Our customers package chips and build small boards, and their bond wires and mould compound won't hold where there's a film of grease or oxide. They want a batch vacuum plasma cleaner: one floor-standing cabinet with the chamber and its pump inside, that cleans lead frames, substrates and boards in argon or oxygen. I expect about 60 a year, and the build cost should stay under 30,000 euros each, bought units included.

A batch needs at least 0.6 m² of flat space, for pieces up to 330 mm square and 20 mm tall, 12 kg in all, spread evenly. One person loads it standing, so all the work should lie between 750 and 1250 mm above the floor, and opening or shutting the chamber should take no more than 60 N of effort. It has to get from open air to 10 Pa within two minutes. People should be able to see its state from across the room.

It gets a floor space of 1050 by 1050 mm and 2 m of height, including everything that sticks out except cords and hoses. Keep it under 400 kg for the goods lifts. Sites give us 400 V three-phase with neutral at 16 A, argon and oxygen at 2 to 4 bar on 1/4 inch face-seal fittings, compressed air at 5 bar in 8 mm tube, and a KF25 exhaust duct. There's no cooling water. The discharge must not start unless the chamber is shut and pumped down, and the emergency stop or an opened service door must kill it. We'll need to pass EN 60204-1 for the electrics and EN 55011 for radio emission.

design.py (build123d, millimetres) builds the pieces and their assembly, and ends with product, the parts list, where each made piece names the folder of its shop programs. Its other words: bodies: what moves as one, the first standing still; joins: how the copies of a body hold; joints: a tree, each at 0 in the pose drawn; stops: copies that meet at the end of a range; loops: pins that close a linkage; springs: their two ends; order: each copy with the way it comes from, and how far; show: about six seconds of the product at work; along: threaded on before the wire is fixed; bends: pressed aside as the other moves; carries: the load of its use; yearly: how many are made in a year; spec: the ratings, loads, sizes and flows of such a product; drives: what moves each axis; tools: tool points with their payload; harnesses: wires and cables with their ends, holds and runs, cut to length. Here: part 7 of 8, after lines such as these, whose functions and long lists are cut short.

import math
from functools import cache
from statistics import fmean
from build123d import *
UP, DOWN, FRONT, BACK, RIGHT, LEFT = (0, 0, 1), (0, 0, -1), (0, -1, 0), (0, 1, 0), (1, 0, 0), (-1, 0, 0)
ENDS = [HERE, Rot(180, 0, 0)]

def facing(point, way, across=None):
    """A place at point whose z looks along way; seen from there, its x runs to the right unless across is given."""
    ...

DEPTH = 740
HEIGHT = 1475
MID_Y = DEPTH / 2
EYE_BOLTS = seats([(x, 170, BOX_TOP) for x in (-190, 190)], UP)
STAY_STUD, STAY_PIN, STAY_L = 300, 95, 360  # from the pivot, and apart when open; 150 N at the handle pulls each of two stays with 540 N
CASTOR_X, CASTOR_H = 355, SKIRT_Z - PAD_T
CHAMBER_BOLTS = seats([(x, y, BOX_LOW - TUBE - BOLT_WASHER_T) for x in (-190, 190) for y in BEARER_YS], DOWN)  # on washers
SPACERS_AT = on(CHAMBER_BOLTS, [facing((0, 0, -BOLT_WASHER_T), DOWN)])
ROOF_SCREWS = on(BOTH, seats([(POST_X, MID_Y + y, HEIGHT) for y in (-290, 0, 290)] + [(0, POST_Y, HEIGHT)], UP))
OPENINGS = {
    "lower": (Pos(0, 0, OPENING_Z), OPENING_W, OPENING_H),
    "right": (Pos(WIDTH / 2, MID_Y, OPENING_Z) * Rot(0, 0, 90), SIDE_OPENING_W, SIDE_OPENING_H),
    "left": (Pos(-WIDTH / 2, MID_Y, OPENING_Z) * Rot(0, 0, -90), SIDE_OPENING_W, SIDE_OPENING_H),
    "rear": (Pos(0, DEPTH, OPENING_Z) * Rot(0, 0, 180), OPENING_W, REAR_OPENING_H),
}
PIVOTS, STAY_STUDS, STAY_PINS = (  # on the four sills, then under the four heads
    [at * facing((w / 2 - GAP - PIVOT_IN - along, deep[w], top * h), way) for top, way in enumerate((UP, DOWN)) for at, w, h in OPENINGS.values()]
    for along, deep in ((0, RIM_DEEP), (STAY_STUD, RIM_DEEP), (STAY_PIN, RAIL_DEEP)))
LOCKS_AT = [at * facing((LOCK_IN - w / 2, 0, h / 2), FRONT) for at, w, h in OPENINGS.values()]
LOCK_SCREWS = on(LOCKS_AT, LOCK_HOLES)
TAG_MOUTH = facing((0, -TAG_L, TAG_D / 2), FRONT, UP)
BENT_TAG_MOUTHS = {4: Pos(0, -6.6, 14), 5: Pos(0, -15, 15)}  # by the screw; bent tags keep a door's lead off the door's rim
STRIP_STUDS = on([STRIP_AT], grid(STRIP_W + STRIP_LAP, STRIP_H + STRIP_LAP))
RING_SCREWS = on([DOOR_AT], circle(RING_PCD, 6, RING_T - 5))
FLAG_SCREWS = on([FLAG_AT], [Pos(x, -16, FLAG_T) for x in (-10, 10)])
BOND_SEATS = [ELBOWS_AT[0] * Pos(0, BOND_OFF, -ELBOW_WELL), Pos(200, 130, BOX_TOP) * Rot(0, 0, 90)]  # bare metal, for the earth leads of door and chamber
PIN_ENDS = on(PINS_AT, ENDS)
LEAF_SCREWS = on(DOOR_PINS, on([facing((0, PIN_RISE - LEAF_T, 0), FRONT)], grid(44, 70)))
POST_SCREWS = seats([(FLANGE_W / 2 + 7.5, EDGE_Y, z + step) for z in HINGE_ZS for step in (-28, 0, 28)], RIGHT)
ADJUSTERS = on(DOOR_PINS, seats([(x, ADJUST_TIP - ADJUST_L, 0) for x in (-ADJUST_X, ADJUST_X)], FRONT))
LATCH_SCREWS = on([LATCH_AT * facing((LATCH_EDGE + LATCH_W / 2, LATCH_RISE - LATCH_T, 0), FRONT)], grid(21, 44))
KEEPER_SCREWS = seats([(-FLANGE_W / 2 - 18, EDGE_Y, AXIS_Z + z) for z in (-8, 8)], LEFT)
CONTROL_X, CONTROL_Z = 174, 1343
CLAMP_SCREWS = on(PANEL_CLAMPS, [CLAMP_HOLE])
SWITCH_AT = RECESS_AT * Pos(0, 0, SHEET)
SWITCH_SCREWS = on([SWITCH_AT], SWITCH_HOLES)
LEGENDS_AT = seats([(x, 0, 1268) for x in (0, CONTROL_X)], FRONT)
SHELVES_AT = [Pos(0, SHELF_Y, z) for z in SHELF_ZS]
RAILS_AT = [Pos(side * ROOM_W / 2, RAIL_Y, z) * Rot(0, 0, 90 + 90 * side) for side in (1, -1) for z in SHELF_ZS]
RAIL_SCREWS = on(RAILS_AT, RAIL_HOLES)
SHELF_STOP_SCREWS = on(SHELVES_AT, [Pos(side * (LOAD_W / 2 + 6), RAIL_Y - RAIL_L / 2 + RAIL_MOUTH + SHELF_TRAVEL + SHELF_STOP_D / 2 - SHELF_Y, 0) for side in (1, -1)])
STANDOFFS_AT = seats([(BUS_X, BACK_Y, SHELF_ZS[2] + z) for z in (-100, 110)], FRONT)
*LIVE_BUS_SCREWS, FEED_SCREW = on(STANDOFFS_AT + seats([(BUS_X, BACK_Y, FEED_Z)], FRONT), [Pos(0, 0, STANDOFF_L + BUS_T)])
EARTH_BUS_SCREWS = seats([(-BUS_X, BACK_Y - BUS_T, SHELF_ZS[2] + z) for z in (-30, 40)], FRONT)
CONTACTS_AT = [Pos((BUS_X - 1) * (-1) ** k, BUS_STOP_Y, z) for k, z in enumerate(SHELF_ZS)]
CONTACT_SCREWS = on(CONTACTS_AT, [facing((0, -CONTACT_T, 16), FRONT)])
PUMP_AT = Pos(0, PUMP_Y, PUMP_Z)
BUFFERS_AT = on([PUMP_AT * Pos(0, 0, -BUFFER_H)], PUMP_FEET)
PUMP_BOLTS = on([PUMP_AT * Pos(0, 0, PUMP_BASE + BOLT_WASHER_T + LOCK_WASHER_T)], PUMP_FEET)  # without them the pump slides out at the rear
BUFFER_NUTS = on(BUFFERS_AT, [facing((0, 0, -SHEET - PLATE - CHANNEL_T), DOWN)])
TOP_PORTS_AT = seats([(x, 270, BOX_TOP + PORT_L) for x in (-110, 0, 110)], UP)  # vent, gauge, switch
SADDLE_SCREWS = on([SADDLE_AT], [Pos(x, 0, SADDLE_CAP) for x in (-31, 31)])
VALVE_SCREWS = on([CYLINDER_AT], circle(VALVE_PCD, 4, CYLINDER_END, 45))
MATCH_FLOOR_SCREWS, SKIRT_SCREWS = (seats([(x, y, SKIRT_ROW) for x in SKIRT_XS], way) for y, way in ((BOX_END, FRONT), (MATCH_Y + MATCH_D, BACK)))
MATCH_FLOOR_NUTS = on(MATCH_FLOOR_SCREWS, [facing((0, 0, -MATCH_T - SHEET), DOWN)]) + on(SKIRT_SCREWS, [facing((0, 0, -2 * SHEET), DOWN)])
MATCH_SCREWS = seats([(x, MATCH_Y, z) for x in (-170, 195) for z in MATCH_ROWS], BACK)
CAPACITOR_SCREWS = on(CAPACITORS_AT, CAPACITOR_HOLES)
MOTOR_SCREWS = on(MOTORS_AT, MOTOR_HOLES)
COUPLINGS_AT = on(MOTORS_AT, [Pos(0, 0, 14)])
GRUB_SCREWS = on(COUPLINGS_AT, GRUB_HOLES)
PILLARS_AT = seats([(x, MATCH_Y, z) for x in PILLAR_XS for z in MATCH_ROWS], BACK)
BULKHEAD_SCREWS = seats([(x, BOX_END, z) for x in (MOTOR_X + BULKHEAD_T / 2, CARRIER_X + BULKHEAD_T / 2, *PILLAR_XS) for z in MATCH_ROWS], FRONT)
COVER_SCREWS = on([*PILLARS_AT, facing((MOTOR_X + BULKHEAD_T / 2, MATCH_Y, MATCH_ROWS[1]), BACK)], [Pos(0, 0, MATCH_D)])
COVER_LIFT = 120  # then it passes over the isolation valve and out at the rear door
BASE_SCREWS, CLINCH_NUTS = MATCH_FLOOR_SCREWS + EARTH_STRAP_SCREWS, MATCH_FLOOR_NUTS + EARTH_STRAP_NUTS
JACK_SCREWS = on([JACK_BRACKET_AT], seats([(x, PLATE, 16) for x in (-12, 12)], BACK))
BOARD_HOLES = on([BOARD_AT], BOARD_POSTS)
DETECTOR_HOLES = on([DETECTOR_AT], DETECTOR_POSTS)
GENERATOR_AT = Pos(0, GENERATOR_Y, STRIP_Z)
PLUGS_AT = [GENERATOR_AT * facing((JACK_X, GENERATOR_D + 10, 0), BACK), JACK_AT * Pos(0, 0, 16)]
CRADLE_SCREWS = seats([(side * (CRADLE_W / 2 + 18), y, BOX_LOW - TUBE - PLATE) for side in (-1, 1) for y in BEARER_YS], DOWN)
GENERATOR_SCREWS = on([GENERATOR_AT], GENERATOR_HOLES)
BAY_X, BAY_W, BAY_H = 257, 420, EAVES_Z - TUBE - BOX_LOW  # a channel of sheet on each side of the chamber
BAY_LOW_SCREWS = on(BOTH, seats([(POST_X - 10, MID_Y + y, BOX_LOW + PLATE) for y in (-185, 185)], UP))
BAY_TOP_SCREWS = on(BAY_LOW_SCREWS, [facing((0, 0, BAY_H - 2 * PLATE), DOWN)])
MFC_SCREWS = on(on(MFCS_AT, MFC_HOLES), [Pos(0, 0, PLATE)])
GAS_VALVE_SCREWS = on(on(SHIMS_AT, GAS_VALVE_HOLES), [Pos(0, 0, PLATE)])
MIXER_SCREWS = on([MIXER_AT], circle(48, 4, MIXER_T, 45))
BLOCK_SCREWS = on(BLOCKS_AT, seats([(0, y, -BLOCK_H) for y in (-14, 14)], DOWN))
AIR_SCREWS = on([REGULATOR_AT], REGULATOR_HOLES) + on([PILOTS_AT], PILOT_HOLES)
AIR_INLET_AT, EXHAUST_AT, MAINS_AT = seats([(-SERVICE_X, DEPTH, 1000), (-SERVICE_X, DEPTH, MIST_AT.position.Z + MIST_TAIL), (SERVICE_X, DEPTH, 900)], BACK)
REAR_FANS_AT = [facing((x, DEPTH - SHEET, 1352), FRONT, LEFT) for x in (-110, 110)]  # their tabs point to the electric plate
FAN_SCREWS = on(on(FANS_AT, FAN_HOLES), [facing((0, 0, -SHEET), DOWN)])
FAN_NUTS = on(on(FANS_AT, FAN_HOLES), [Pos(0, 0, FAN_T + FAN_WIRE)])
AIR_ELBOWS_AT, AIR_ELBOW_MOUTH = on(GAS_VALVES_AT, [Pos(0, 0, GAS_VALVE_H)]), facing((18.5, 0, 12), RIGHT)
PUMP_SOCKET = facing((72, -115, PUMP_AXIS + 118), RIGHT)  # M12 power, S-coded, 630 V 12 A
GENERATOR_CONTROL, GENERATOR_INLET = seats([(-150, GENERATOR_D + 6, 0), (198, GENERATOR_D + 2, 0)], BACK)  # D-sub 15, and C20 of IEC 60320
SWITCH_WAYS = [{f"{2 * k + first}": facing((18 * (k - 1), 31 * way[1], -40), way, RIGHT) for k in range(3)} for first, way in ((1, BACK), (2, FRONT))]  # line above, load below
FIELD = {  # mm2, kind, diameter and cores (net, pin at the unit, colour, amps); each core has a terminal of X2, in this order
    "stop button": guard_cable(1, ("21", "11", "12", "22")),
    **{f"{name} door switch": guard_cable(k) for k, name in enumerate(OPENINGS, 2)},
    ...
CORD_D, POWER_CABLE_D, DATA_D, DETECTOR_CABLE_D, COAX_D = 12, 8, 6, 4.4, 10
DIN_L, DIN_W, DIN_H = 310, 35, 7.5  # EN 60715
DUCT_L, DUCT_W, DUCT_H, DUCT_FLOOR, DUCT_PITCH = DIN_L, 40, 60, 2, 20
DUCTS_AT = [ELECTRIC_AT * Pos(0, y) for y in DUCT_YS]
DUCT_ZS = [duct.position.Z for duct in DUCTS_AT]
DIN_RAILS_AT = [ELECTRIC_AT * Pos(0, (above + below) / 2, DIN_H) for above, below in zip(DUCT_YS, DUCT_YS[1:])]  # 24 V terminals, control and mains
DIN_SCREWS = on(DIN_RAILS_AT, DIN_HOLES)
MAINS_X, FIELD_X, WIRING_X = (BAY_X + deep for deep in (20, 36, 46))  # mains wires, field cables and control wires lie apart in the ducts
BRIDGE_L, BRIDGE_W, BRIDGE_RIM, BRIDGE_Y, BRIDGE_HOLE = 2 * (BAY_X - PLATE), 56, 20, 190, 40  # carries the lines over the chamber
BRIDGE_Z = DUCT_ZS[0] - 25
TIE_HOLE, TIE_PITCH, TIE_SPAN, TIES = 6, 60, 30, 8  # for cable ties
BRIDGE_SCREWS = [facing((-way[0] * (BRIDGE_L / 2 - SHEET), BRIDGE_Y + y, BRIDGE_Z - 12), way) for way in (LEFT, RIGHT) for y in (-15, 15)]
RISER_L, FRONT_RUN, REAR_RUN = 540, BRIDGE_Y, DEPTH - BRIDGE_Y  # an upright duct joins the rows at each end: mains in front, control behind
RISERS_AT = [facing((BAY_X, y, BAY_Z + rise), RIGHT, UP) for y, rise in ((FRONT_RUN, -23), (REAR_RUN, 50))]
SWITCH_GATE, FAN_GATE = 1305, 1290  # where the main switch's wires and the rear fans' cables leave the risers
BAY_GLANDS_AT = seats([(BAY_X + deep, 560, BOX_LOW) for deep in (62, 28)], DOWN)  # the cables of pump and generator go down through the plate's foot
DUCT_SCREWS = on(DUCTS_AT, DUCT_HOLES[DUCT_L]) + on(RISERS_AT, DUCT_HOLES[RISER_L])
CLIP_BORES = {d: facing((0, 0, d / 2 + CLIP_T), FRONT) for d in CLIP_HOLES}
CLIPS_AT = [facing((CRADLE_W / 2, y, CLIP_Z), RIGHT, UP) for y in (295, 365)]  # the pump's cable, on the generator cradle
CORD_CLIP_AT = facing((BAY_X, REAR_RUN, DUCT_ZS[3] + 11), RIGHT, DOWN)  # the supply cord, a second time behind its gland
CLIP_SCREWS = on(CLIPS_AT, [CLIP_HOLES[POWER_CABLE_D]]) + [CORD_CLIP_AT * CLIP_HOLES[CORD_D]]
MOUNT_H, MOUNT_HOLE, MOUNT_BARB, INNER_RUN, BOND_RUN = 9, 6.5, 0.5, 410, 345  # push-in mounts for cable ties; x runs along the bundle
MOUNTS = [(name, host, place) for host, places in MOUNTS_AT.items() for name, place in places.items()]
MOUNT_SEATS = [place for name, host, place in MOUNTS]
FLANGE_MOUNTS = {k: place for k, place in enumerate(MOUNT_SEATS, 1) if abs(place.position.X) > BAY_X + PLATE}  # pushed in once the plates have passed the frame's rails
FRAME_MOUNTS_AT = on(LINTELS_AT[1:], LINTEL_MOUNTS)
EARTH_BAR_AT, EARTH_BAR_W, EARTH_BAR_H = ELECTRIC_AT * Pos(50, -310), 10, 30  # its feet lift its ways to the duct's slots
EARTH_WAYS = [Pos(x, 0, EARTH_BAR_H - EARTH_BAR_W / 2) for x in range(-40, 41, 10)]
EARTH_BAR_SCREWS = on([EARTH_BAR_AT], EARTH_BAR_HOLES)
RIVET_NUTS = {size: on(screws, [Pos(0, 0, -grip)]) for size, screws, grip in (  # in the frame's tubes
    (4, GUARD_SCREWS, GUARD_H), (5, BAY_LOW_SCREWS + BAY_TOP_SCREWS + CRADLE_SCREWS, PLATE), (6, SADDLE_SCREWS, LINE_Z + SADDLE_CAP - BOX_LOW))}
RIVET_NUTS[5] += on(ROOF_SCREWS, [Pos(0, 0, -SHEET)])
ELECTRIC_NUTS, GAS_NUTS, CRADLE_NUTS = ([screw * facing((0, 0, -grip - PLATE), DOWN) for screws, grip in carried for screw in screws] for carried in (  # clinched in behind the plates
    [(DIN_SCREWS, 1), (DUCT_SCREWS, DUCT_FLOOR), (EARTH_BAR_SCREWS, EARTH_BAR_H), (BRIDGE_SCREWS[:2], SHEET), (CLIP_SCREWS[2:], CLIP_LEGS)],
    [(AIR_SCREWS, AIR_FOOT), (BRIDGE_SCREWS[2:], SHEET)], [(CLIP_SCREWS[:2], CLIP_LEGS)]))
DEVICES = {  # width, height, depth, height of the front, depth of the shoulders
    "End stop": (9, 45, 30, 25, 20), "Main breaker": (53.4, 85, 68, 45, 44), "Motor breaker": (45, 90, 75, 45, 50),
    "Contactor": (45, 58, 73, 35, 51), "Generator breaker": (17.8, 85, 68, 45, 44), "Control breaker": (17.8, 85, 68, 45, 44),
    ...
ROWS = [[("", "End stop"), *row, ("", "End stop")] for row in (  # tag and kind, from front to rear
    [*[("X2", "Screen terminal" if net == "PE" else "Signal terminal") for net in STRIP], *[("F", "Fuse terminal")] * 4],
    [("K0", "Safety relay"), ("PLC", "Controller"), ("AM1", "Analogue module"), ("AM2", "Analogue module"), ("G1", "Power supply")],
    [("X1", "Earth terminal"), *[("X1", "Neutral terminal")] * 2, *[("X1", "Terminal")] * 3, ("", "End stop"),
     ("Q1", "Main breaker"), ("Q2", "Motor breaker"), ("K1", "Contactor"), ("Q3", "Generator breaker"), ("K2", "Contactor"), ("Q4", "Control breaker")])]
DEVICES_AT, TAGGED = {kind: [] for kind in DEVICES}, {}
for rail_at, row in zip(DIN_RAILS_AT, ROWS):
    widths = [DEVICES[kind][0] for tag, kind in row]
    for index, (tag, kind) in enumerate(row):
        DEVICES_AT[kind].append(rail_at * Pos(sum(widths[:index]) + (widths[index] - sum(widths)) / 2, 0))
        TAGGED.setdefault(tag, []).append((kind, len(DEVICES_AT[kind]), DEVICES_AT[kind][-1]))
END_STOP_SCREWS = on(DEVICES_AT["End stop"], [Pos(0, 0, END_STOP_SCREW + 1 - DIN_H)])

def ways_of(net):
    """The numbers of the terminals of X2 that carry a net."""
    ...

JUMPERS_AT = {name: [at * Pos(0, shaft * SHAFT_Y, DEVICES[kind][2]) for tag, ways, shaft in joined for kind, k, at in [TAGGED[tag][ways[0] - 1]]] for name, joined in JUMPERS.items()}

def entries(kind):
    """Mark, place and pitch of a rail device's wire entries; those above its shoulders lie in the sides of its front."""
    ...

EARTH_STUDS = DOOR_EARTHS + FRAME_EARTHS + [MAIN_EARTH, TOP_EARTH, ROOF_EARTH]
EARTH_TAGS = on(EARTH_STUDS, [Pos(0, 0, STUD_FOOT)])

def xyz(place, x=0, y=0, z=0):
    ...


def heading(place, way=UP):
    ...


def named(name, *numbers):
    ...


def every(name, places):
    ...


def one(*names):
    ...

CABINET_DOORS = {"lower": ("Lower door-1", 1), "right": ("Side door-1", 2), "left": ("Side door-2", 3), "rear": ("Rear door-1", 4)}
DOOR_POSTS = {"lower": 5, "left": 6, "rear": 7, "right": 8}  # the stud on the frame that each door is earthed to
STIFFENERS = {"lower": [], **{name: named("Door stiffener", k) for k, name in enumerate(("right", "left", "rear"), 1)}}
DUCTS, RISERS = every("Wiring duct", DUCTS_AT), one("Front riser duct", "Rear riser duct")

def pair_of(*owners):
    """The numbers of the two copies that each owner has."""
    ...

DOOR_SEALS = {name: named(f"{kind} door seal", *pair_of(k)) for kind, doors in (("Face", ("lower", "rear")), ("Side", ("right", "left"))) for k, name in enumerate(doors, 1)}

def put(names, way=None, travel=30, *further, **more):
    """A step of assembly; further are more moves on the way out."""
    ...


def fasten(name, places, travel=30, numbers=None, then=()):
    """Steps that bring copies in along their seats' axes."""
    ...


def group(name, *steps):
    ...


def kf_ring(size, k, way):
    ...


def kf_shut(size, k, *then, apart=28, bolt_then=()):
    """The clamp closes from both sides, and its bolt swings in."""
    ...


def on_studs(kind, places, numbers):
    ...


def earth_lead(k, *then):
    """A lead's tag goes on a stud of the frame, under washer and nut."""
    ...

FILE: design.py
def hang_door(name):
    door, k = CABINET_DOORS[name]
    at = OPENINGS[name][0]
    out, inward = heading(at, FRONT), heading(at, BACK)
    side = name in ("right", "left")  # pivots, pins, tongues and earth leads are fitted with the door open; here they come through the top or a side
    to_pivots = [heading(at, move) for move in ([(0, 80, 0), (-25, 0, 0), (0, 0, HEIGHT)] if side else [(0, 130, 0), (300, 0, 0)])]
    to_tongue = [heading(at, move) for move in ([(-20, 0, 0), (0, 0, HEIGHT)] if side else [(0, 55, -60), (-300, 0, 0)])]
    to_stud = [heading(at, move) for move in ([(0, 45, 0), (0, 0, HEIGHT)] if side else [(0, 130, 0), (300, 0, 0)])]
    window = [*fasten("Window stud", STRIP_STUDS), put("Dark window-1", inward), *on_studs("Window", STRIP_STUDS, None)] * (name == "lower")
    stays = [put(part, way, 12, heading(at, (0, 40, 0))) for n, way in ((k, UP), (k + 4, DOWN)) for part in (f"Stay washer-{2 * n - 1}", f"Door stay-{n}", f"Stay washer-{2 * n}", f"Stay nut-{n}")]
    return [
        group(f"{name} door", put(door), put([f"Earth stud-{k}", *STIFFENERS[name]], inward), *map(put, named("Stay stud", k, k + 4), (DOWN, UP)),
              *window, put(f"Earth tag-{k}", inward), *on_studs("Earth", EARTH_STUDS, [k]), *stays,
              put([f"Lock {part}-{k}" for part in ("housing", "handle", "button")], out),
              put(f"Lock clamp-{k}", inward), *fasten("Lock screw", LOCK_SCREWS, 15, pair_of(k)), *map(put, DOOR_SEALS[name], (DOWN, UP))),
        put(f"Pivot washer-{k}", UP), put(f"@{name} door", out, 150, turn={"at": xyz(PIVOTS[k - 1]), "axis": UP, "angle": 90}),
        *fasten("Pivot screw", PIVOTS, 20, (k, k + 4), to_pivots), *fasten("Stay pin", STAY_PINS, 20, (k, k + 4), [heading(at, (STAY_PIN, 0, 0)), *to_pivots]),
        put(f"Lock tongue-{k}", inward, 70, *to_tongue), put(f"Tongue screw-{k}", inward, 70, *to_tongue), *earth_lead(DOOR_POSTS[name], *to_stud),
    ]


def build_hinge(k):
    steps = [put(f"Hinge link-{k}"), *fasten("Hinge bush", PIN_ENDS, 20, pair_of(k, k + 2)), *fasten("Link set screw", ADJUSTERS, 30, pair_of(k)),
             *fasten("Thrust washer", PIN_ENDS, 20, pair_of(k, k + 2)), put(f"Door leaf-{k}", BACK, 40), put(f"Fixed leaf-{k}", BACK, 40),
             put(named("Hinge pin", k, k + 2), UP, 110), *fasten("Hinge nut", PIN_ENDS, 20, pair_of(k, k + 2))]
    return group(f"hinge {k}", *steps)


def push_mounts(piece):
    return fasten("Tie mount", MOUNT_SEATS, numbers=[k for k, (name, host, place) in enumerate(MOUNTS, 1) if host == piece and k not in FLANGE_MOUNTS])


def fill_rails():
    counts, steps = dict.fromkeys(DEVICES, 0), []
    for tag, kind in sum(ROWS, []):
        counts[kind] += 1
        steps.append(put(f"{kind}-{counts[kind]}", BACK, DIN_L + 60))
    return steps


WAYS_OUT = {k: [heading(at, (0, 0, 100))] for k, at in enumerate(LOCKS_AT, 1)}  # through each door's opening
BAY_WAYS = [((1, 2, 5, 6), WAYS_OUT[2]), ((3, 4, 7, 8), WAYS_OUT[3])]
# Medium thread locker goes on pivot screws, stay pins, tongue screws, hinge nuts, pump bolts, coupling screws and the valve stem's foot.
ORDER = [
    put("Castor pad-1"), put("Post-1", UP), put("Bottom cross rail-1", UP), put("Castor pad-2", RIGHT, 150), put("Post-2", UP),
    put(named("Bottom side rail", 1, 2), UP), put(named("Castor pad", 3, 4), BACK, 150), put(named("Post", 3, 4), UP), put("Bottom cross rail-2", BACK, 60),
    put(named("Pump bearer", 1, 2), UP, 60), put(named("Middle side rail", 1, 2), UP, 800), put([*named("Chamber bearer", 1, 2), "Pipe bearer-1"], UP, 60),
    *fasten("Bearer sleeve", SPACERS_AT, 50), put("Lintel-1", FRONT, 60), put("Lintel-2", BACK, 60), put(named("Top side rail", 1, 2), UP, 60), put(named("Top cross rail", 1, 2), UP, 60),
    put(["Door sill-1", "Door head-1"], RIGHT), put(["Door sill-2", "Door head-2"], LEFT),
    *[step for k, out in WAYS_OUT.items() for step in fasten("Pivot boss", PIVOTS + STAY_PINS, 30, range(k, 17, 4), out)],
    put("Floor-1", RIGHT, 900), *fasten("Earth stud", EARTH_STUDS, 30, range(5, 11)),
    group("front", put("Front skin-1"), put(one("Switch recess", "Door strike"), BACK)), put("@front", FRONT, 150),
    group("rear", put("Rear skin-1"), put("Door strike-2", FRONT)), put("@rear", BACK, 150),
    *[step for k, out in WAYS_OUT.items() for step in fasten("M4 rivet nut", RIVET_NUTS[4], 30, pair_of(k), out)],
    *[step for numbers, out in BAY_WAYS for step in fasten("M5 rivet nut", RIVET_NUTS[5], 30, numbers, out)],
    *fasten("M5 rivet nut", RIVET_NUTS[5], 30, range(9, 21)), *fasten("M6 rivet nut", RIVET_NUTS[6]),
    *fasten("Frame tie mount", FRAME_MOUNTS_AT, then=[[0, -60, 0], [0, 0, 250]]),
    *[put([f"Castor {part}-{k}" for part in ("housing", "wheel", "foot", "adjuster", "sleeve")], DOWN) for k in (1, 2, 3, 4)],
    *[put(named("Castor nut", *pair_of(k)), UP, 20, [0, step, 0], [0, 0, -60]) for k, step in ((1, 85), (2, -85))],

    # the pump line is built up from the pump, and the chamber slides back onto its last centring ring
    put("Drip tray-1", BACK, 700), *fasten("Pump buffer", BUFFERS_AT, 50), *fasten("Buffer nut", BUFFER_NUTS),
    put(one("Vacuum pump", "Pump motor", "Pump rotor"), BACK, 800), *[step for part in ("washer", "lock washer", "bolt") for step in fasten(f"Pump {part}", PUMP_BOLTS)],
    kf_ring(40, 5, UP), put("Mist filter-1", UP, 10, [0, 300, 0]), *kf_shut(40, 5),
    group("hose", put("Line bellows-1"), put("Hose flange-1", DOWN), put("Hose flange-2", UP)),
    kf_ring(40, 4, UP), put("@hose", UP, 10, [0, 200, 0]), *kf_shut(40, 4),
    group("poppet", put("Valve poppet-1"), put("Valve stem-1", UP)),
    group("piston", put("Valve piston-1"), put("Stem seal-2", DOWN), put("Cylinder seal-2", DOWN)),
    group("valve insert", put("Valve bonnet-1"), put("Valve bellows-1", DOWN), put("Stem bush-1", DOWN, 70), put(one("Stem seal", "Cylinder seal"), UP), put("@poppet", DOWN, 120),
          *[put(part, DOWN) for part in one("Poppet seal", "Seal retainer", "Vented retainer screw")], put("@piston", UP, 40), put("Piston nut-1", UP)),
    group("valve", put("Valve body-1"), put("Valve port-1", FRONT), put("Bonnet seal-1", UP), put("@valve insert", UP, 80), put("Valve spring-1", UP), put("Valve cylinder-1", UP, 100),
          *fasten("Bonnet screw", VALVE_SCREWS, 130), put("Air fitting-1", LEFT), put("Breather-1", UP)),
    put("Pipe saddle-1", BACK, 300), kf_ring(40, 3, UP), put("@valve", UP, 10, [0, 200, 0]), *kf_shut(40, 3, [-100, 0, 0], [0, 300, 0]),
    group("nipple", put("Line tube-1"), put("Line flange-1", FRONT), put("Line flange-2", BACK)),
    kf_ring(40, 2, FRONT), put("@nipple", FRONT, 10, [0, 0, 150], [0, -800, 0]), *kf_shut(40, 2, bolt_then=([150, 0, 0], [0, 300, 0])),
    put("Pipe cap-1", UP, 150, [0, -800, 0]), *fasten("Saddle screw", SADDLE_SCREWS, 95), kf_ring(40, 1, FRONT),

    group("motors", put("Motor plate-1"), *[put([f"Stepper motor-{k}", f"Stepper shaft-{k}"], LEFT) for k in (1, 2)], *fasten("Stepper screw", MOTOR_SCREWS),
          *fasten("Coupling", COUPLINGS_AT), *fasten("Coupling screw", GRUB_SCREWS, 15, (1, 3))),
    group("coil", put("Match coil-1"), put("Coil lug-1", LEFT), put("Input strap-1", RIGHT)),
    group("earth strap", put("Earth strap-1"), put(named("Clinch nut", 9, 10), BACK)),
    group("capacitors", put("Capacitor carrier-1"), put("@earth strap", RIGHT), put(one("Load capacitor", "Load capacitor shaft"), RIGHT, 40), put("@coil", RIGHT, 200),
          put(one("Tune capacitor", "Tune capacitor shaft"), RIGHT, 40), *fasten("Capacitor screw", CAPACITOR_SCREWS), put("Strap screw-2", RIGHT)),
    group("jack", put("Jack bracket-1"), put(every("Detector standoff", DETECTOR_HOLES), DOWN), put("RF jack-1", UP), put("Jack nut-1", DOWN)),
    group("detector", put("Pickup core-1"), put("Pickup winding-1", in_place="wound"), put("Detector board-1", UP)),
    group("match floor", put("Match floor-1"), *fasten("Clinch nut", MATCH_FLOOR_NUTS), *push_mounts("Match floor-1"), put("Screen gland-1", DOWN), put("Screen gland nut-1", UP)),
    group("match", put("Match base-1"), put("@jack", BACK), *fasten("Foot screw", JACK_SCREWS, 10), put("Pickup sleeve-1", UP), put("@detector", UP),
          put(named("Board screw", 5, 6, 7), UP), put("@capacitors", UP, 2, [0, 200, 0]),
          put("@motors", LEFT, 20, [0, 200, 0]), *fasten("Cover pillar", PILLARS_AT), *fasten("Bulkhead screw", BULKHEAD_SCREWS),
          *fasten("Coupling screw", GRUB_SCREWS, 15, (2, 4)), *fasten("Board standoff", BOARD_HOLES), put("Match board-1", BACK), *fasten("Board screw", BOARD_HOLES),
          put("@match floor", DOWN, 40), *fasten("Base screw", BASE_SCREWS)),
    group("bushing", put("Feedthrough insulator-1"), put("Feedthrough collar-1", BACK, 50), put("Feedthrough cap-1", BACK), put("Feedthrough rod-1", BACK, 130)),
    group("feedthrough", put("Feedthrough flange-1"), put("@bushing", BACK, 130)),
    group("cover", put("Match cover-1"), put(["Fan frame-3", "Fan rotor-3"], BACK), *fasten("Fan screw", FAN_SCREWS, 55, range(9, 13)),
          put("Fan guard-3", BACK), *fasten("Fan nut", FAN_NUTS, 15, range(9, 13))),

    group("ceiling", put("Chamber ceiling-1"), *fasten("Gauge port", TOP_PORTS_AT)),
    group("back", put("Chamber back-1"), put(one("Pump port", "RF port"), BACK)),
    group("chamber", put("Chamber bottom-1"), put(one("Chamber right wall", "Chamber left wall"), UP), put("@ceiling", UP), put("Chamber flange-1", FRONT),
          put("@back", BACK), *fasten("Eye bolt", EYE_BOLTS), put("Thermal cutout-1", UP),
          put("@match", BACK, 400), *fasten("Match base screw", MATCH_SCREWS), kf_ring(25, 1, BACK), put("@feedthrough", BACK, 420), *kf_shut(25, 1),
          put("Output strap-1", BACK, 100), put("Strap screw-1", RIGHT, 15), put("Rod screw-1", BACK)),
    put("@chamber", FRONT, 500), *fasten("Chamber washer", CHAMBER_BOLTS), *fasten("Chamber bolt", CHAMBER_BOLTS, 60),
    *kf_shut(40, 1, [0, 400, 0], apart=70, bolt_then=([150, 0, 0], [0, 0, 50], [0, 400, 0])),
    group("cradle", put("Generator cradle-1"), *fasten("Cradle nut", CRADLE_NUTS)),
    put("@cradle", DOWN, 11, [0, 80, 0], [700, 0, 0]), *fasten("Cradle screw", CRADLE_SCREWS),
    put("Eye bolt-3", UP, 20, [150, 0, 0], [0, 400, 0]),

    *fasten("Ceramic standoff", STANDOFFS_AT), put(one("Live bus bar", "Earth bus bar"), FRONT, 400),
    *fasten("Vented live bus screw", LIVE_BUS_SCREWS), put("Vented feed screw-1", FRONT), *fasten("Vented earth bus screw", EARTH_BUS_SCREWS),
    put(every("Shelf contact", CONTACTS_AT), FRONT, 400), *fasten("Vented contact screw", CONTACT_SCREWS),
    group("manifold", put("Gas manifold-1"), put("Manifold block-1", LEFT), put("Manifold block-2", RIGHT)),
    put("@manifold", DOWN, 30, [0, -250, 0]), *fasten("Vented block screw", BLOCK_SCREWS),
    put(every("Shelf rail", RAILS_AT), FRONT, 400), *fasten("Vented rail screw", RAIL_SCREWS, 50, then=[[0, -400, 0]]),

    *[kf_ring(16, k, UP) for k in (1, 2, 3)], put(one("Vent valve", "Pirani gauge", "Vacuum switch"), UP, 300), *[step for k in (1, 2, 3) for step in kf_shut(16, k)],
    *[put(f"Door switch-{k}", DOWN, 10, *out) for k, out in WAYS_OUT.items()],
    *[put(named("Door switch screw", *pair_of(k)), DOWN, 35, *out) for k, out in WAYS_OUT.items()],
    put("RF generator-1", FRONT, 500), *fasten("Generator screw", GENERATOR_SCREWS), *fasten("RF plug", PLUGS_AT, 15),

    # the electric plate is wired on the bench; its ducts stay open until the cabinet's cables are landed
    group("electrics", put("Electric plate-1"), *fasten("Electric plate nut", ELECTRIC_NUTS),
          *fasten("DIN rail", DIN_RAILS_AT), *fasten("DIN rail screw", DIN_SCREWS), *fill_rails(), *fasten("End stop screw", END_STOP_SCREWS, 40),
          put(DUCTS + RISERS, RIGHT), *fasten("Duct screw", DUCT_SCREWS), put("Earth terminal bar-1", RIGHT), *fasten("Earth bar screw", EARTH_BAR_SCREWS),
          *[put(every(name, places), RIGHT) for name, places in JUMPERS_AT.items()], put("Plate grommet-1", RIGHT)),
    put("@electrics", RIGHT, 200),
    group("air", put("Gas plate-1"), *fasten("Gas plate nut", GAS_NUTS), put(one("Air regulator", "Pilot valves"), LEFT), *fasten("Air unit screw", AIR_SCREWS),
          *push_mounts("Gas plate-1"), put("Plate grommet-2", LEFT)),
    put("@air", LEFT, 200),
    *[step for numbers, out in BAY_WAYS for step in fasten("Plate screw", BAY_LOW_SCREWS + BAY_TOP_SCREWS, 20, numbers, out)],
    *[put(f"Tie mount-{k}", heading(place), 15, [math.copysign(200, place.position.X), 0, 0]) for k, place in FLANGE_MOUNTS.items()],
    *fasten("Bay gland", BAY_GLANDS_AT, 60, then=[[200, 0, 0]]), put(named("Gland nut", 4, 5), UP, 15, [200, 0, 0]),
    *[put(part, UP, 350) for part in ("Bond tag-1", "Bond washer-2", "Bond screw-2")], *earth_lead(9, [0, -70, 0], [150, 0, 0]),
    put("Cable bridge-1", FRONT, 70, [0, 0, 200]), *fasten("Bridge screw", BRIDGE_SCREWS, 40, then=[[0, 0, -20], [0, -70, 0], [0, 0, 200]]),
    *fasten("Cable clip", CLIPS_AT), *fasten("Clip screw", CLIP_SCREWS, numbers=(1, 2)),

    *[put([f"Fan frame-{k}", f"Fan rotor-{k}"], FRONT, 60, [0, 0, 250]) for k in (1, 2)], *fasten("Fan screw", FAN_SCREWS[:8]),
    *fasten("Fan guard", REAR_FANS_AT, 60, then=[[0, 0, 250]]), *fasten("Fan nut", FAN_NUTS[:8], 60, then=[[0, 0, 250]]),
    put([*named("Gas inlet", 1, 2), *one("Air inlet", "Exhaust outlet", "Mains gland")], BACK, 50),
    put([*named("Gas inlet nut", 1, 2), "Air inlet nut-1", "Exhaust nut-1"], FRONT, 130, [-250, 0, 0]), put("Gland nut-3", FRONT, 130, [250, 0, 0]),
    put("Cord clip-1", RIGHT), put("Clip screw-3", RIGHT),
    put("Hose clip-1", LEFT, 400), put("Hose clip-2", FRONT, 130, [-250, 0, 0]), put("Exhaust hose-1", in_place="threaded"),  # bent by hand and pushed on its tails
    put(named("Gas union", 1, 2), FRONT), put(named("Gas filter", 1, 2), FRONT, 80, [-200, 0, 0]), put(named("Gas union", 3, 4), FRONT), put(named("Flow controller", 1, 2), FRONT),
    put(named("Gas union", 5, 6), FRONT), put(named("Valve shim", 1, 2), LEFT), put(named("Gas valve", 1, 2), FRONT),
    *fasten("Flow controller screw", MFC_SCREWS), *fasten("Gas valve screw", GAS_VALVE_SCREWS), *fasten("Air elbow", AIR_ELBOWS_AT),
    group("gas pipes", put("Gas flange-1"), put("Argon pipe-1", UP, 10), put("Oxygen pipe-1", UP, 10), put(named("Gas gland", 1, 2), BACK), put("Gas flange seal-1", DOWN)),
    put("@gas pipes", FRONT, 14, [0, 0, 5], [-100, 0, 0], [0, 60, 0], [-250, 0, 0]), put(named("Gas gland", 3, 4), BACK),
    *fasten("Gas flange screw", MIXER_SCREWS, 350),

    put(one("Touch panel", "Screen mask", "Screen"), FRONT, 50),
    *[put(named("Panel clamp", *pair_of(k)), FRONT, 7, [0, 0, z], [0, 50, 0], [0, 0, 250]) for k, z in ((1, 5), (2, -5))], *fasten("Panel clamp screw", CLAMP_SCREWS, 50, then=[[0, 0, 250]]),
    put("Stop shroud-1", FRONT), put(one("Stop button body", "Stop button head", "Stop button lock"), FRONT, 60), put("Stop button nut-1", BACK, 60), put("Stop button contacts-1", BACK, 60),
    put("Main switch body-1", BACK), put(one("Main switch plate", "Main switch knob"), FRONT, 60), *fasten("Main switch screw", SWITCH_SCREWS),
    put("Switch cover-1", BACK, 8, [-100, 0, 0], [0, 0, 250]),
    *fasten("Legend plate", LEGENDS_AT), put("Door sensor-1", FRONT, 50), put("Sensor nut-1", FRONT), put("Sensor nut-2", BACK, 55, [0, 0, 300]),
    put("Conduit elbow-2", RIGHT), put("Gland nut-1", LEFT, 12, [0, 0, 60], [-40, 0, 0], [0, 70, 0], [150, 0, 0]),

    put("Terminal cover-1", RIGHT), *fasten("Duct lid", DUCTS_AT), *fasten("Riser lid", RISERS_AT),
    put("@cover", UP, COVER_LIFT, [0, 400, 0]), *fasten("Cover screw", COVER_SCREWS), *fasten("Skirt screw", SKIRT_SCREWS),
    put(every("Shelf", SHELVES_AT), FRONT, 400),
    put(every("Shelf stop", SHELF_STOP_SCREWS), DOWN, 20, [0, -400, 0]), *fasten("Shelf stop screw", SHELF_STOP_SCREWS, 20, then=[[0, -400, 0]]),
    build_hinge(1), build_hinge(2),
    group("lever", put("Latch lever-1"), put("Latch roller-1", LEFT), put("Roller pin-1", UP)),
    group("latch", put("Latch base-1"), put("@lever", FRONT), put(every("Latch wave washer", ENDS), FRONT), put("Lever pin-1", UP, 40)),
    group("door", put("Chamber door-1"), put("Door seal-1", BACK), *[put(part, FRONT) for part in one("Window seal", "Window", "Window cushion", "RF screen", "Viewport ring")],
          *fasten("Viewport screw", RING_SCREWS), put("Sensor flag-1", UP), *fasten("Flag screw", FLAG_SCREWS),
          *[put(part, FRONT) for part in one("Bent bond tag", "Bond washer", "Bond screw", "Conduit elbow")],
          put("@hinge 1", RIGHT, 120), put("@hinge 2", RIGHT, 120), *fasten("Door leaf screw", LEAF_SCREWS), put("@latch", FRONT), *fasten("Latch screw", LATCH_SCREWS)),
    put("@door", FRONT, 60), *fasten("Fixed leaf screw", POST_SCREWS, 40), put("Latch keeper-1", LEFT), *fasten("Keeper screw", KEEPER_SCREWS, 45),
    *[step for name in ("lower", "rear", "right", "left") for step in hang_door(name)],
    *earth_lead(10, [-80, 0, 0], [0, 0, 200]),
    group("roof", put("Roof-1"), *[put(f"Earth {part}-11", DOWN) for part in ("stud", "tag", "washer", "nut")], put(one("Tower stem", "Tower lamp", "Tower cap"), UP), put("Gland nut-2", DOWN)),
    put("@roof", UP), *fasten("Roof screw", ROOF_SCREWS),
]


# ---------------------------------------------------------------- wiring
# Supplies
#   400 V 3N~ 16 A from the site: cord 5 x 2.5, gland, clip, terminals X1, main switch Q0, main breaker Q1 (C16).
#   24 V 5 A from G1, fed from L2 and N through Q4; 0 V is earthed once. Fuses F1 to F4 (F 2.5 A) guard the thin cores.
#   5 V 0.1 A from the match board, for the detector. 13.56 MHz 1000 W (224 V, 4.5 A) from the generator. Air at 0.5 MPa.
# Loads and inputs     drive or input                           amps   cable and plug
#   pump motor         Q2, K1                                   2.6    4 x 1.5, M12 power
#   RF generator       Q3, K2                                   7      3 x 1.5, C19; its output by RG-393 and N plugs to the matching box
#   its control        PLC Q1, AM2; interlock chain             0.02   7 x 0.25 screened, D-sub 15
#   touch panel        F1; the controller's RJ45                0.25   3 x 0.5, 5.08 plug; Cat6 screened
#   stop button        K0, both channels                        0.05   4 x 0.25, ferrules
#   4 door switches    K0, in series with the stop button       0.05   4 x 0.25 each, M8
#   3 pilot valves     F2 through K0, PLC Q2 to Q4              0.38   4 x 0.34, M12; PU tubes to the isolation and gas valves
#   vent valve         F2, PLC Q5                               0.33   2 x 0.34, M8
#   tower              F2, PLC Q6 to Q8                         0.17   4 x 0.34, M12
#   3 fans             F3                                       0.75   2 x 0.5 each, 2.8 receptacles
#   match board        F3; PLC Q1 and I3                        1      4 x 0.34 screened, EMC gland, J1
#   2 steppers         match board J4 and J5                    1.35   their own leads, twisted, JST XH
#   detector, pickup   match board J2                           0.1    4 x 0.14 screened, JST PH; the winding's ends are soldered
#   gauge              F4, AM1                                  0.04   4 x 0.25 screened, D-sub 9
#   2 flow controllers F4, AM1                                  0.34   5 x 0.25 screened each, D-sub 9
#   interlock chain    F4; PLC I0 to I2, generator              0.05   door sensor and vacuum switch 0.34, M12; cut-out 2 x 0.5 silicone, 6.3 receptacles
# The safety relay K0 drops K2 itself, and K1, RF and the pilot valves through the feed of the controller's first output group.
# Earth goes from X1 to the bar, and from there to G1, pump, generator, frame, chamber and chamber door; from the frame to roof and cabinet doors.
CLAMPS = {  # every wire entry on the electric plate, such as "Q1.2" or "X2.17a" (a above, b below): its copy, its place, and how far the case reaches past it
    **{f"{tag}.{n if len(members) > 1 else ''}{mark}": (f"{kind}-{k}", at * place, DEVICES[kind][1] / 2 - abs(place.position.Y))
       for tag, members in TAGGED.items() for n, (kind, k, at) in enumerate(members, 1) for mark, place, pitch in entries(kind)},
    **{f"PE.{n}{mark}": ("Earth terminal bar-1", EARTH_BAR_AT * at * facing((0, way[1] * EARTH_BAR_W / 2, 0), way, RIGHT), 0)
       for n, at in enumerate(EARTH_WAYS, 1) for mark, way in (("a", BACK), ("b", FRONT))},
}
TIE_POINTS = {  # the copy that a tie goes round, and the place on which the bundle lies
    **{name: (f"Tie mount-{k}", place * Pos(0, 0, MOUNT_H)) for k, (name, host, place) in enumerate(MOUNTS, 1)},
    **{f"lintel {k}": (f"Frame tie mount-{k}", place * Pos(0, 0, MOUNT_H)) for k, place in enumerate(FRAME_MOUNTS_AT, 1)},
    **{f"bridge {k}": ("Cable bridge-1", Pos(TIE_PITCH * ((TIES + 1) / 2 - k), BRIDGE_Y, BRIDGE_Z)) for k in range(1, TIES + 1)},
}
FERRULE_LEAD, SLOT_LEAD, SLOT_STEP = 11, DUCT_W / 2 + 2, 7  # a wire runs straight out of its entry and through its slot; a second bundle lies deeper in the slot
GLAND_GRIP = Pos(0, 0, 8)
HARNESSES = []


def at_x(point, x):
    return [x, point[1], point[2]]


def at_y(point, y):
    return [point[0], y, point[2]]


def at_z(point, z):
    return [point[0], point[1], z]


class Harness:
    """Gathers the ends, holds, runs, wires and cables of one harness; ends and holds are known by their names."""

    def __init__(self, name, after):
        self.ends, self.holds, self.runs, self.wires, self.cables, self.slots = {}, {}, [], [], [], {}
        HARNESSES.append({"name": name, "after": after, "ends": self.ends, "holds": self.holds, "runs": self.runs, "wires": self.wires, "cables": self.cables})

    def at(self, name):
        return (self.ends | self.holds)[name]["at"]

    def end(self, name, copy, by, place, **more):
        self.ends[name] = {"on": copy, "by": by, "at": xyz(place), "out": heading(place), "row": heading(place, RIGHT), **more}
        return name

    def ferrules(self, name, copy, at, ways, **more):
        """Ferrules in the marked entries of a unit that stands at at."""
        return self.end(name, copy, "ferrule", at * next(iter(ways.values())), pins={mark: xyz(at * way) for mark, way in ways.items()}, **more)

    def board(self, name, copy, ref, **more):
        self.ends[name] = {"board": copy, "ref": ref, **more}
        return name

    def stud(self, name, k, **more):
        return self.end(name, f"Earth stud-{k}", "ring M5", EARTH_TAGS[k - 1] * BENT_TAG_MOUTHS[5], drawn=f"Earth tag-{k}", **more)

    def fork(self, name, at, along):
        self.holds[name] = {"at": list(at), "along": list(along)}
        return name

    def clip(self, copy, place):
        self.holds[copy] = {"by": copy, "at": xyz(place), "along": heading(place)}
        return copy

    def tie(self, name, across):
        """A cable tie round a bundle so far across."""
        copy, place = TIE_POINTS[name]
        self.holds[f"{name} tie"] = {"tie": copy, "at": xyz(place, z=across / 2), "along": heading(place, RIGHT)}
        return f"{name} tie"

    def run(self, *via, **more):
        """With a length it hangs free; without one it is bent by hand along its points."""
        self.runs.append({"via": list(via), "dressed": not any(isinstance(step, int | float) for step in via), **more})

    def stretch(self, *holds):
        """Straight from hold to hold."""
        for start, end in zip(holds, holds[1:]):
            self.run(start, round(math.dist(self.at(start), self.at(end)), 1), end)

    @staticmethod
    def slot(clamp):
        """The duct that serves a wire entry, and the nearest slot in its wall; both count from 1."""
        x, y, z = CLAMPS[clamp][1].position
        duct = min(range(len(DUCT_ZS)), key=lambda k: abs(DUCT_ZS[k] - z)) + 1
        slots = DUCT_L // DUCT_PITCH - 1
        return duct, min(max(round((y - MID_Y) / DUCT_PITCH + (slots + 1) / 2), 1), slots)

    @staticmethod
    def breakout(duct, slot):
        """Wires leave the trunk at one place for two slots, the field cables' cores for four."""
        return f"breakout {duct}/{math.ceil(slot / (4 if duct == 1 else 2))}"

    def pin(self, name):
        """A wire entry on the plate is a pin of the end that gathers its neighbours at one slot."""
        if name not in CLAMPS:
            return name
        (copy, place, past), (tag, mark), (duct, slot) = CLAMPS[name], name.split("."), self.slot(name)
        end = f"{tag}{' front' * (past > 1)} at {duct}/{slot}"
        if end not in self.ends:
            self.slots.setdefault((duct, slot), []).append((self.end(end, copy, "ferrule", place, pins={}), past))
        self.ends[end]["pins"][mark] = xyz(place)
        self.ends[end]["at"][1] = round(fmean(point[1] for point in self.ends[end]["pins"].values()), 3)
        return f"{end}.{mark}"

    def wire(self, net, size, amps, *pins):
        """Wires from pin to pin; where one goes on, the two share a twin ferrule."""
        self.wires += [[net, self.pin(a), self.pin(b), size, amps] for a, b in zip(pins, pins[1:])]

    def cable(self, kind, d, start, end, **more):
        self.cables.append({"kind": kind, "d": d, "from": start, "to": end, **more})

    def land(self, end, mm2, kind, d, cores, clamps):
        """A cable whose jacket ends in the duct by its first core's slot; the cores go on to the plate's entries."""
        strip = self.breakout(*self.slot(clamps[0]))
        self.ends[strip] = {"by": "strip"}
        marks = [clamp.replace(".", ":") for clamp in clamps]
        through = [[net, mark, pin, colour, amps] for mark, (net, pin, colour, amps) in zip(marks, cores) if pin]
        self.cable(f"{len(through)}x{mm2} {kind}", d, strip, end, cores=through)
        for mark, clamp, (net, pin, colour, amps) in zip(marks, clamps, cores):
            self.wire(net.split(">")[0], f"{mm2} mm2 {colour}", amps, f"{strip}.{mark}", clamp)

    def lay(self, duct, x, way, head, tail=(), rise=0, shift=0, **lead):
        """The trunk in a duct, from head toward the rear (way 1) or the front and on to tail, with a branch through a slot to each end; shift moves its breakouts on."""
        z, nodes = DUCT_ZS[duct - 1] + rise, []
        slots = sorted(slot for k, slot in self.slots if k == duct)[::way]
        for slot in slots:
            name, ends, y = self.breakout(duct, slot), self.slots[duct, slot], MID_Y + DUCT_PITCH * (slot - DUCT_L // DUCT_PITCH / 2)
            place = {"at": [x, y + way * (shift - DUCT_PITCH / 2), z], "along": [0, way, 0]}
            if name not in nodes and name in self.ends:
                self.ends[name] |= place
                nodes.append(name)
            elif name not in nodes and (slot != slots[-1] or len(ends) > 1 or tail):
                nodes.append(self.fork(name, **place))
            taken = []
            for end, past in ends:
                at, side = self.at(end), self.ends[end]["out"][2]
                deep = at[0] if at[0] < BAY_X + DUCT_H - SLOT_STEP else x
                while any(other == side and abs(u - deep) < SLOT_STEP - 1 for other, u in taken):
                    deep += SLOT_STEP if x < FIELD_X else -SLOT_STEP
                taken.append((side, deep))
                self.run(*(nodes[-1:] or head), [x, y, z], [deep, y, DUCT_ZS[duct - 1] - side * SLOT_LEAD], at_z(at, at[2] + side * (past + FERRULE_LEAD)), end)
        if nodes:
            self.run(*head, nodes[0], **lead)
        if nodes[1:]:
            self.run(*nodes, **{"in": DUCTS[duct - 1]})
        if tail:
            self.run(nodes[-1], *tail)
        return nodes


def x2(net, k=0):
    """The plate's side of the k-th terminal of X2 that carries a net."""
    return f"X2.{ways_of(net)[k]}b"


IN_FRONT_RISER, IN_REAR_RISER = ({"in": riser} for riser in RISERS)
PUMP_AMPS, GENERATOR_AMPS, SUPPLY_AMPS, CONTROL_AMPS = 2.6, 7, 0.9, 4.1
PHASES = [(1, "brown", PUMP_AMPS + GENERATOR_AMPS), (2, "black", PUMP_AMPS + SUPPLY_AMPS), (3, "grey", PUMP_AMPS)]
BOND = "4 mm2 flex green-yellow"
MATCH_BUILT, PLATE_FILLED, UNITS_FITTED = every("Base screw", BASE_SCREWS)[-1], "Plate grommet-1", "Gland nut-1"  # the steps after which matching box, plate and cabinet are wired


def wire_plate_mains():
    h = Harness("Plate mains", PLATE_FILLED)
    line, load = (h.ferrules(f"Q0 {side}", "Main switch body-1", SWITCH_AT, ways, after="Main switch screw-4") for side, ways in zip(("line", "load"), SWITCH_WAYS))
    chamber = h.end("chamber", "Bond screw-2", "ring M4", BOND_SEATS[1] * TAG_MOUTH, drawn="Bond tag-1", after="Bond screw-2")
    for k, colour, amps in PHASES:
        above, below = 2 * k - 1, 2 * k
        h.wire(f"L{k}", "2.5 mm2 orange", amps, f"X1.{3 + k}a", f"{line}.{above}")  # orange: live with the switch off
        h.wire(f"1L{k}", "2.5 mm2 black", amps, f"{load}.{below}", f"Q1.{above}")
        h.wire(f"2L{k}", "2.5 mm2 black", PUMP_AMPS, f"Q1.{below}", f"Q2.{above}")
        h.wire(f"3L{k}", "1.5 mm2 black", PUMP_AMPS, f"Q2.{below}", f"K1.{above}")
    h.wire("2L1", "2.5 mm2 black", GENERATOR_AMPS, "Q1.2", "Q3.1")
    h.wire("4L1", "2.5 mm2 black", GENERATOR_AMPS, "Q3.2", "K2.1")
    h.wire("N", "2.5 mm2 light blue", GENERATOR_AMPS, "X1.3a", "K2.3")
    h.wire("2L2", "2.5 mm2 black", SUPPLY_AMPS, "Q1.4", "Q4.1")
    h.wire("5L2", "1.5 mm2 black", SUPPLY_AMPS, "Q4.2", "G1.L")
    h.wire("N", "1.5 mm2 light blue", SUPPLY_AMPS, "X1.2a", "G1.N")
    h.wire("PE", "2.5 mm2 green-yellow", 0, "X1.1a", "PE.1a")
    h.wire("PE", "1.5 mm2 green-yellow", 0, "PE.9a", "G1.PE")
    h.wire("PE", BOND, 0, "PE.5a", f"{chamber}.1")
    riser = [MAINS_X, FRONT_RUN, DUCT_ZS[2]]
    tee, bond = h.fork("front tee", riser, UP), h.fork("chamber branch", at_z(riser, h.at(chamber)[2] - 15), UP)
    gate, switch = h.fork("gate", at_z(riser, SWITCH_GATE - 40), UP), h.fork("behind the switch", [CONTROL_X + 40, 120, CONTROL_Z], RIGHT)
    h.lay(3, MAINS_X, 1, [tee])
    h.lay(4, MAINS_X, 1, [tee, at_z(riser, DUCT_ZS[3] - 4)], rise=-4)
    h.run(tee, bond, gate, **IN_FRONT_RISER)
    h.run(bond, at_z(riser, h.at(chamber)[2]), at_x(h.at(chamber), MAINS_X), chamber)
    h.run(gate, at_z(riser, SWITCH_GATE), [MAINS_X, 120, SWITCH_GATE], at_x(h.at(switch), CONTROL_X + 60), switch, cover="spiral")
    for end, rise in ((line, 72), (load, -72)):
        h.run(switch, at_x(h.at(switch), CONTROL_X), [CONTROL_X, 120, CONTROL_Z + rise], [CONTROL_X, h.at(end)[1], CONTROL_Z + rise], end)


def wire_plate_control():
    h, plus, minus = Harness("Plate control", PLATE_FILLED), "0.5 mm2 dark blue", "0.5 mm2 white-blue"
    h.wire("24V", "1 mm2 dark blue", CONTROL_AMPS, "G1.V+", "F.2a")
    h.wire("0V", "1 mm2 white-blue", CONTROL_AMPS, "G1.V-", x2("0V", -1))
    h.wire("0V>PE", "1 mm2 green-yellow", 0, x2("0V", -2), x2("PE", -1))  # the one point at which the 24 V circuit is earthed
    h.wire("24V_F1", plus, 0.4, "F.1b", "AM2.L+", "AM1.L+", x2("24V_F1"))
    h.wire("24V_F1", plus, 0.4, "F.1b", "PLC.L+", "K0.A1")
    h.wire("24V_F2", plus, 1.1, "F.2b", "K0.13", "PLC.2L", "K0.23")
    h.wire("24V_F3", plus, 1.75, "F.3b", x2("24V_F3", -1))
    h.wire("24V_F4", plus, 0.43, "F.4b", x2("24V_F4", -1))
    for k, (clamp, amps) in enumerate((("K0.A2", 0.1), ("PLC.M", 0.3), ("PLC.1M", 0.02), ("K1.A2", 0.12), ("K2.A2", 0.12), ("AM1.M", 0.06), ("AM2.M", 0.06))):
        h.wire("0V", minus, amps, x2("0V", k), clamp)
    for net, amps, start, end in (("24V_SAFE", 0.52, "K0.14", "PLC.1L"), ("GENERATOR_COIL", 0.12, "K0.24", "K2.A1"), ("PUMP_COIL", 0.12, "PLC.Q0", "K1.A1"), ("SAFE", 0.01, "K0.Y32", "PLC.I4"),
                                  ("RESET", 0.02, "PLC.Q9", "K1.21"), ("RESET_1", 0.02, "K1.22", "K2.21"), ("RESET_2", 0.02, "K2.22", "K0.S34")):
        h.wire(net, plus, amps, start, end)
    drawn = {core[0].split(">")[0]: core[3] for mm2, kind, d, cores in FIELD.values() for core in cores}
    for tag, nets in (("K0", dict(S11="GUARD_A0", S12="GUARD_A5", S21="GUARD_B0", S22="GUARD_B5")),
                      ("PLC", dict(I0="DOOR_SHUT", I1="VACUUM", I2="INTERLOCK", I3="TUNED", Q1="RF_ON", Q2="ISOLATION", Q3="ARGON", Q4="OXYGEN", Q5="VENT", Q6="RED", Q7="AMBER", Q8="GREEN")),
                      ("AM1", dict(I0="PRESSURE", C0="PRESSURE_COM", I1="AR_FLOW", C1="AR_COM", I2="O2_FLOW", C2="O2_COM", Q0="AR_SET", Q1="O2_SET")),
                      ("AM2", dict(I0="RF_FORWARD", C0="RF_COM", I1="RF_REFLECTED", Q0="RF_SET"))):
        for mark, net in nets.items():
            h.wire(net, "0.5 mm2 violet" if tag.startswith("AM") else plus, drawn[net], f"{tag}.{mark}", x2(net))
    riser = [WIRING_X, REAR_RUN, DUCT_ZS[1]]
    tee = h.fork("rear tee", riser, UP)
    h.lay(2, WIRING_X, -1, [tee])
    for duct in (1, 3):
        h.lay(duct, WIRING_X, -1, [tee, at_z(riser, DUCT_ZS[duct - 1])])


def wire_supply_cord():
    h = Harness("Supply cord", "Clip screw-3")
    h.ends["site"] = {"by": "open", "at": [CASTOR_X, DEPTH + 1200, CORD_D / 2], "out": list(FRONT)}
    cores = [("PE", "PE", "green-yellow", 0), ("N", "N", "blue", GENERATOR_AMPS), *[(f"L{k}", f"L{k}", colour, amps) for k, colour, amps in PHASES]]
    h.land("site", 2.5, "black rubber cable", CORD_D, cores, [f"X1.{k}b" for k in (1, 3, 4, 5, 6)])  # the earth core is the longest, and lets go last
    gland, clip = h.clip("Mains gland-1", MAINS_AT * GLAND_GRIP), h.clip("Cord clip-1", CORD_CLIP_AT * CLIP_BORES[CORD_D])
    h.run("site", 2000, [CASTOR_X, DEPTH + 300, CORD_D / 2], [CASTOR_X, DEPTH + 130, 150], xyz(MAINS_AT, 0, -100, 120), gland)
    h.run(gland, 226, clip)
    h.lay(4, h.at(clip)[0], -1, [clip], rise=h.at(clip)[2] - DUCT_ZS[3], **{"in": DUCTS[3]})


def wire_power_cables():
    def from_duct(h, k, x, length):
        gland = h.clip(f"Bay gland-{k}", BAY_GLANDS_AT[k - 1] * GLAND_GRIP)
        h.lay(4, x, -1, [gland, length, at_z(h.at(gland), DUCT_ZS[3] - 25), [x, MID_Y + DUCT_L / 2, DUCT_ZS[3]]])
        return gland

    h = Harness("Pump cable", "Clip screw-2")
    pump = h.end("pump", "Pump motor-1", "M12 power 4", PUMP_AT * PUMP_SOCKET)  # unplugged, the pump slides out at the rear
    h.land(pump, 1.5, "black 600 V cable", POWER_CABLE_D, [("PE", "4", "green-yellow", 0), *[("UVW"[k - 1], f"{k}", colour, PUMP_AMPS) for k, colour, amps in PHASES]], ["PE.3a", "K1.2", "K1.4", "K1.6"])
    front, rear = (h.clip(f"Cable clip-{k}", at * CLIP_BORES[POWER_CABLE_D]) for k, at in enumerate(CLIPS_AT, 1))
    h.run(from_duct(h, 1, WIRING_X, 194), 275, rear)
    h.stretch(rear, front)
    h.run(front, 400, [230, 230, 560], [200, 250, 380], pump)  # its bight takes up the pump's shaking

    h = Harness("Generator cord", "Clip screw-2")
    generator = h.end("generator", "RF generator-1", "C19", GENERATOR_AT * GENERATOR_INLET)
    h.land(generator, 1.5, "black cable", POWER_CABLE_D, [("GENERATOR_N", "2", "blue", GENERATOR_AMPS), ("GENERATOR_L", "1", "brown", GENERATOR_AMPS), ("PE", "3", "green-yellow", 0)],
           ["K2.4", "K2.2", "PE.7a"])
    h.run(from_duct(h, 2, FIELD_X, 153), 265, [220, 560, 600], generator)
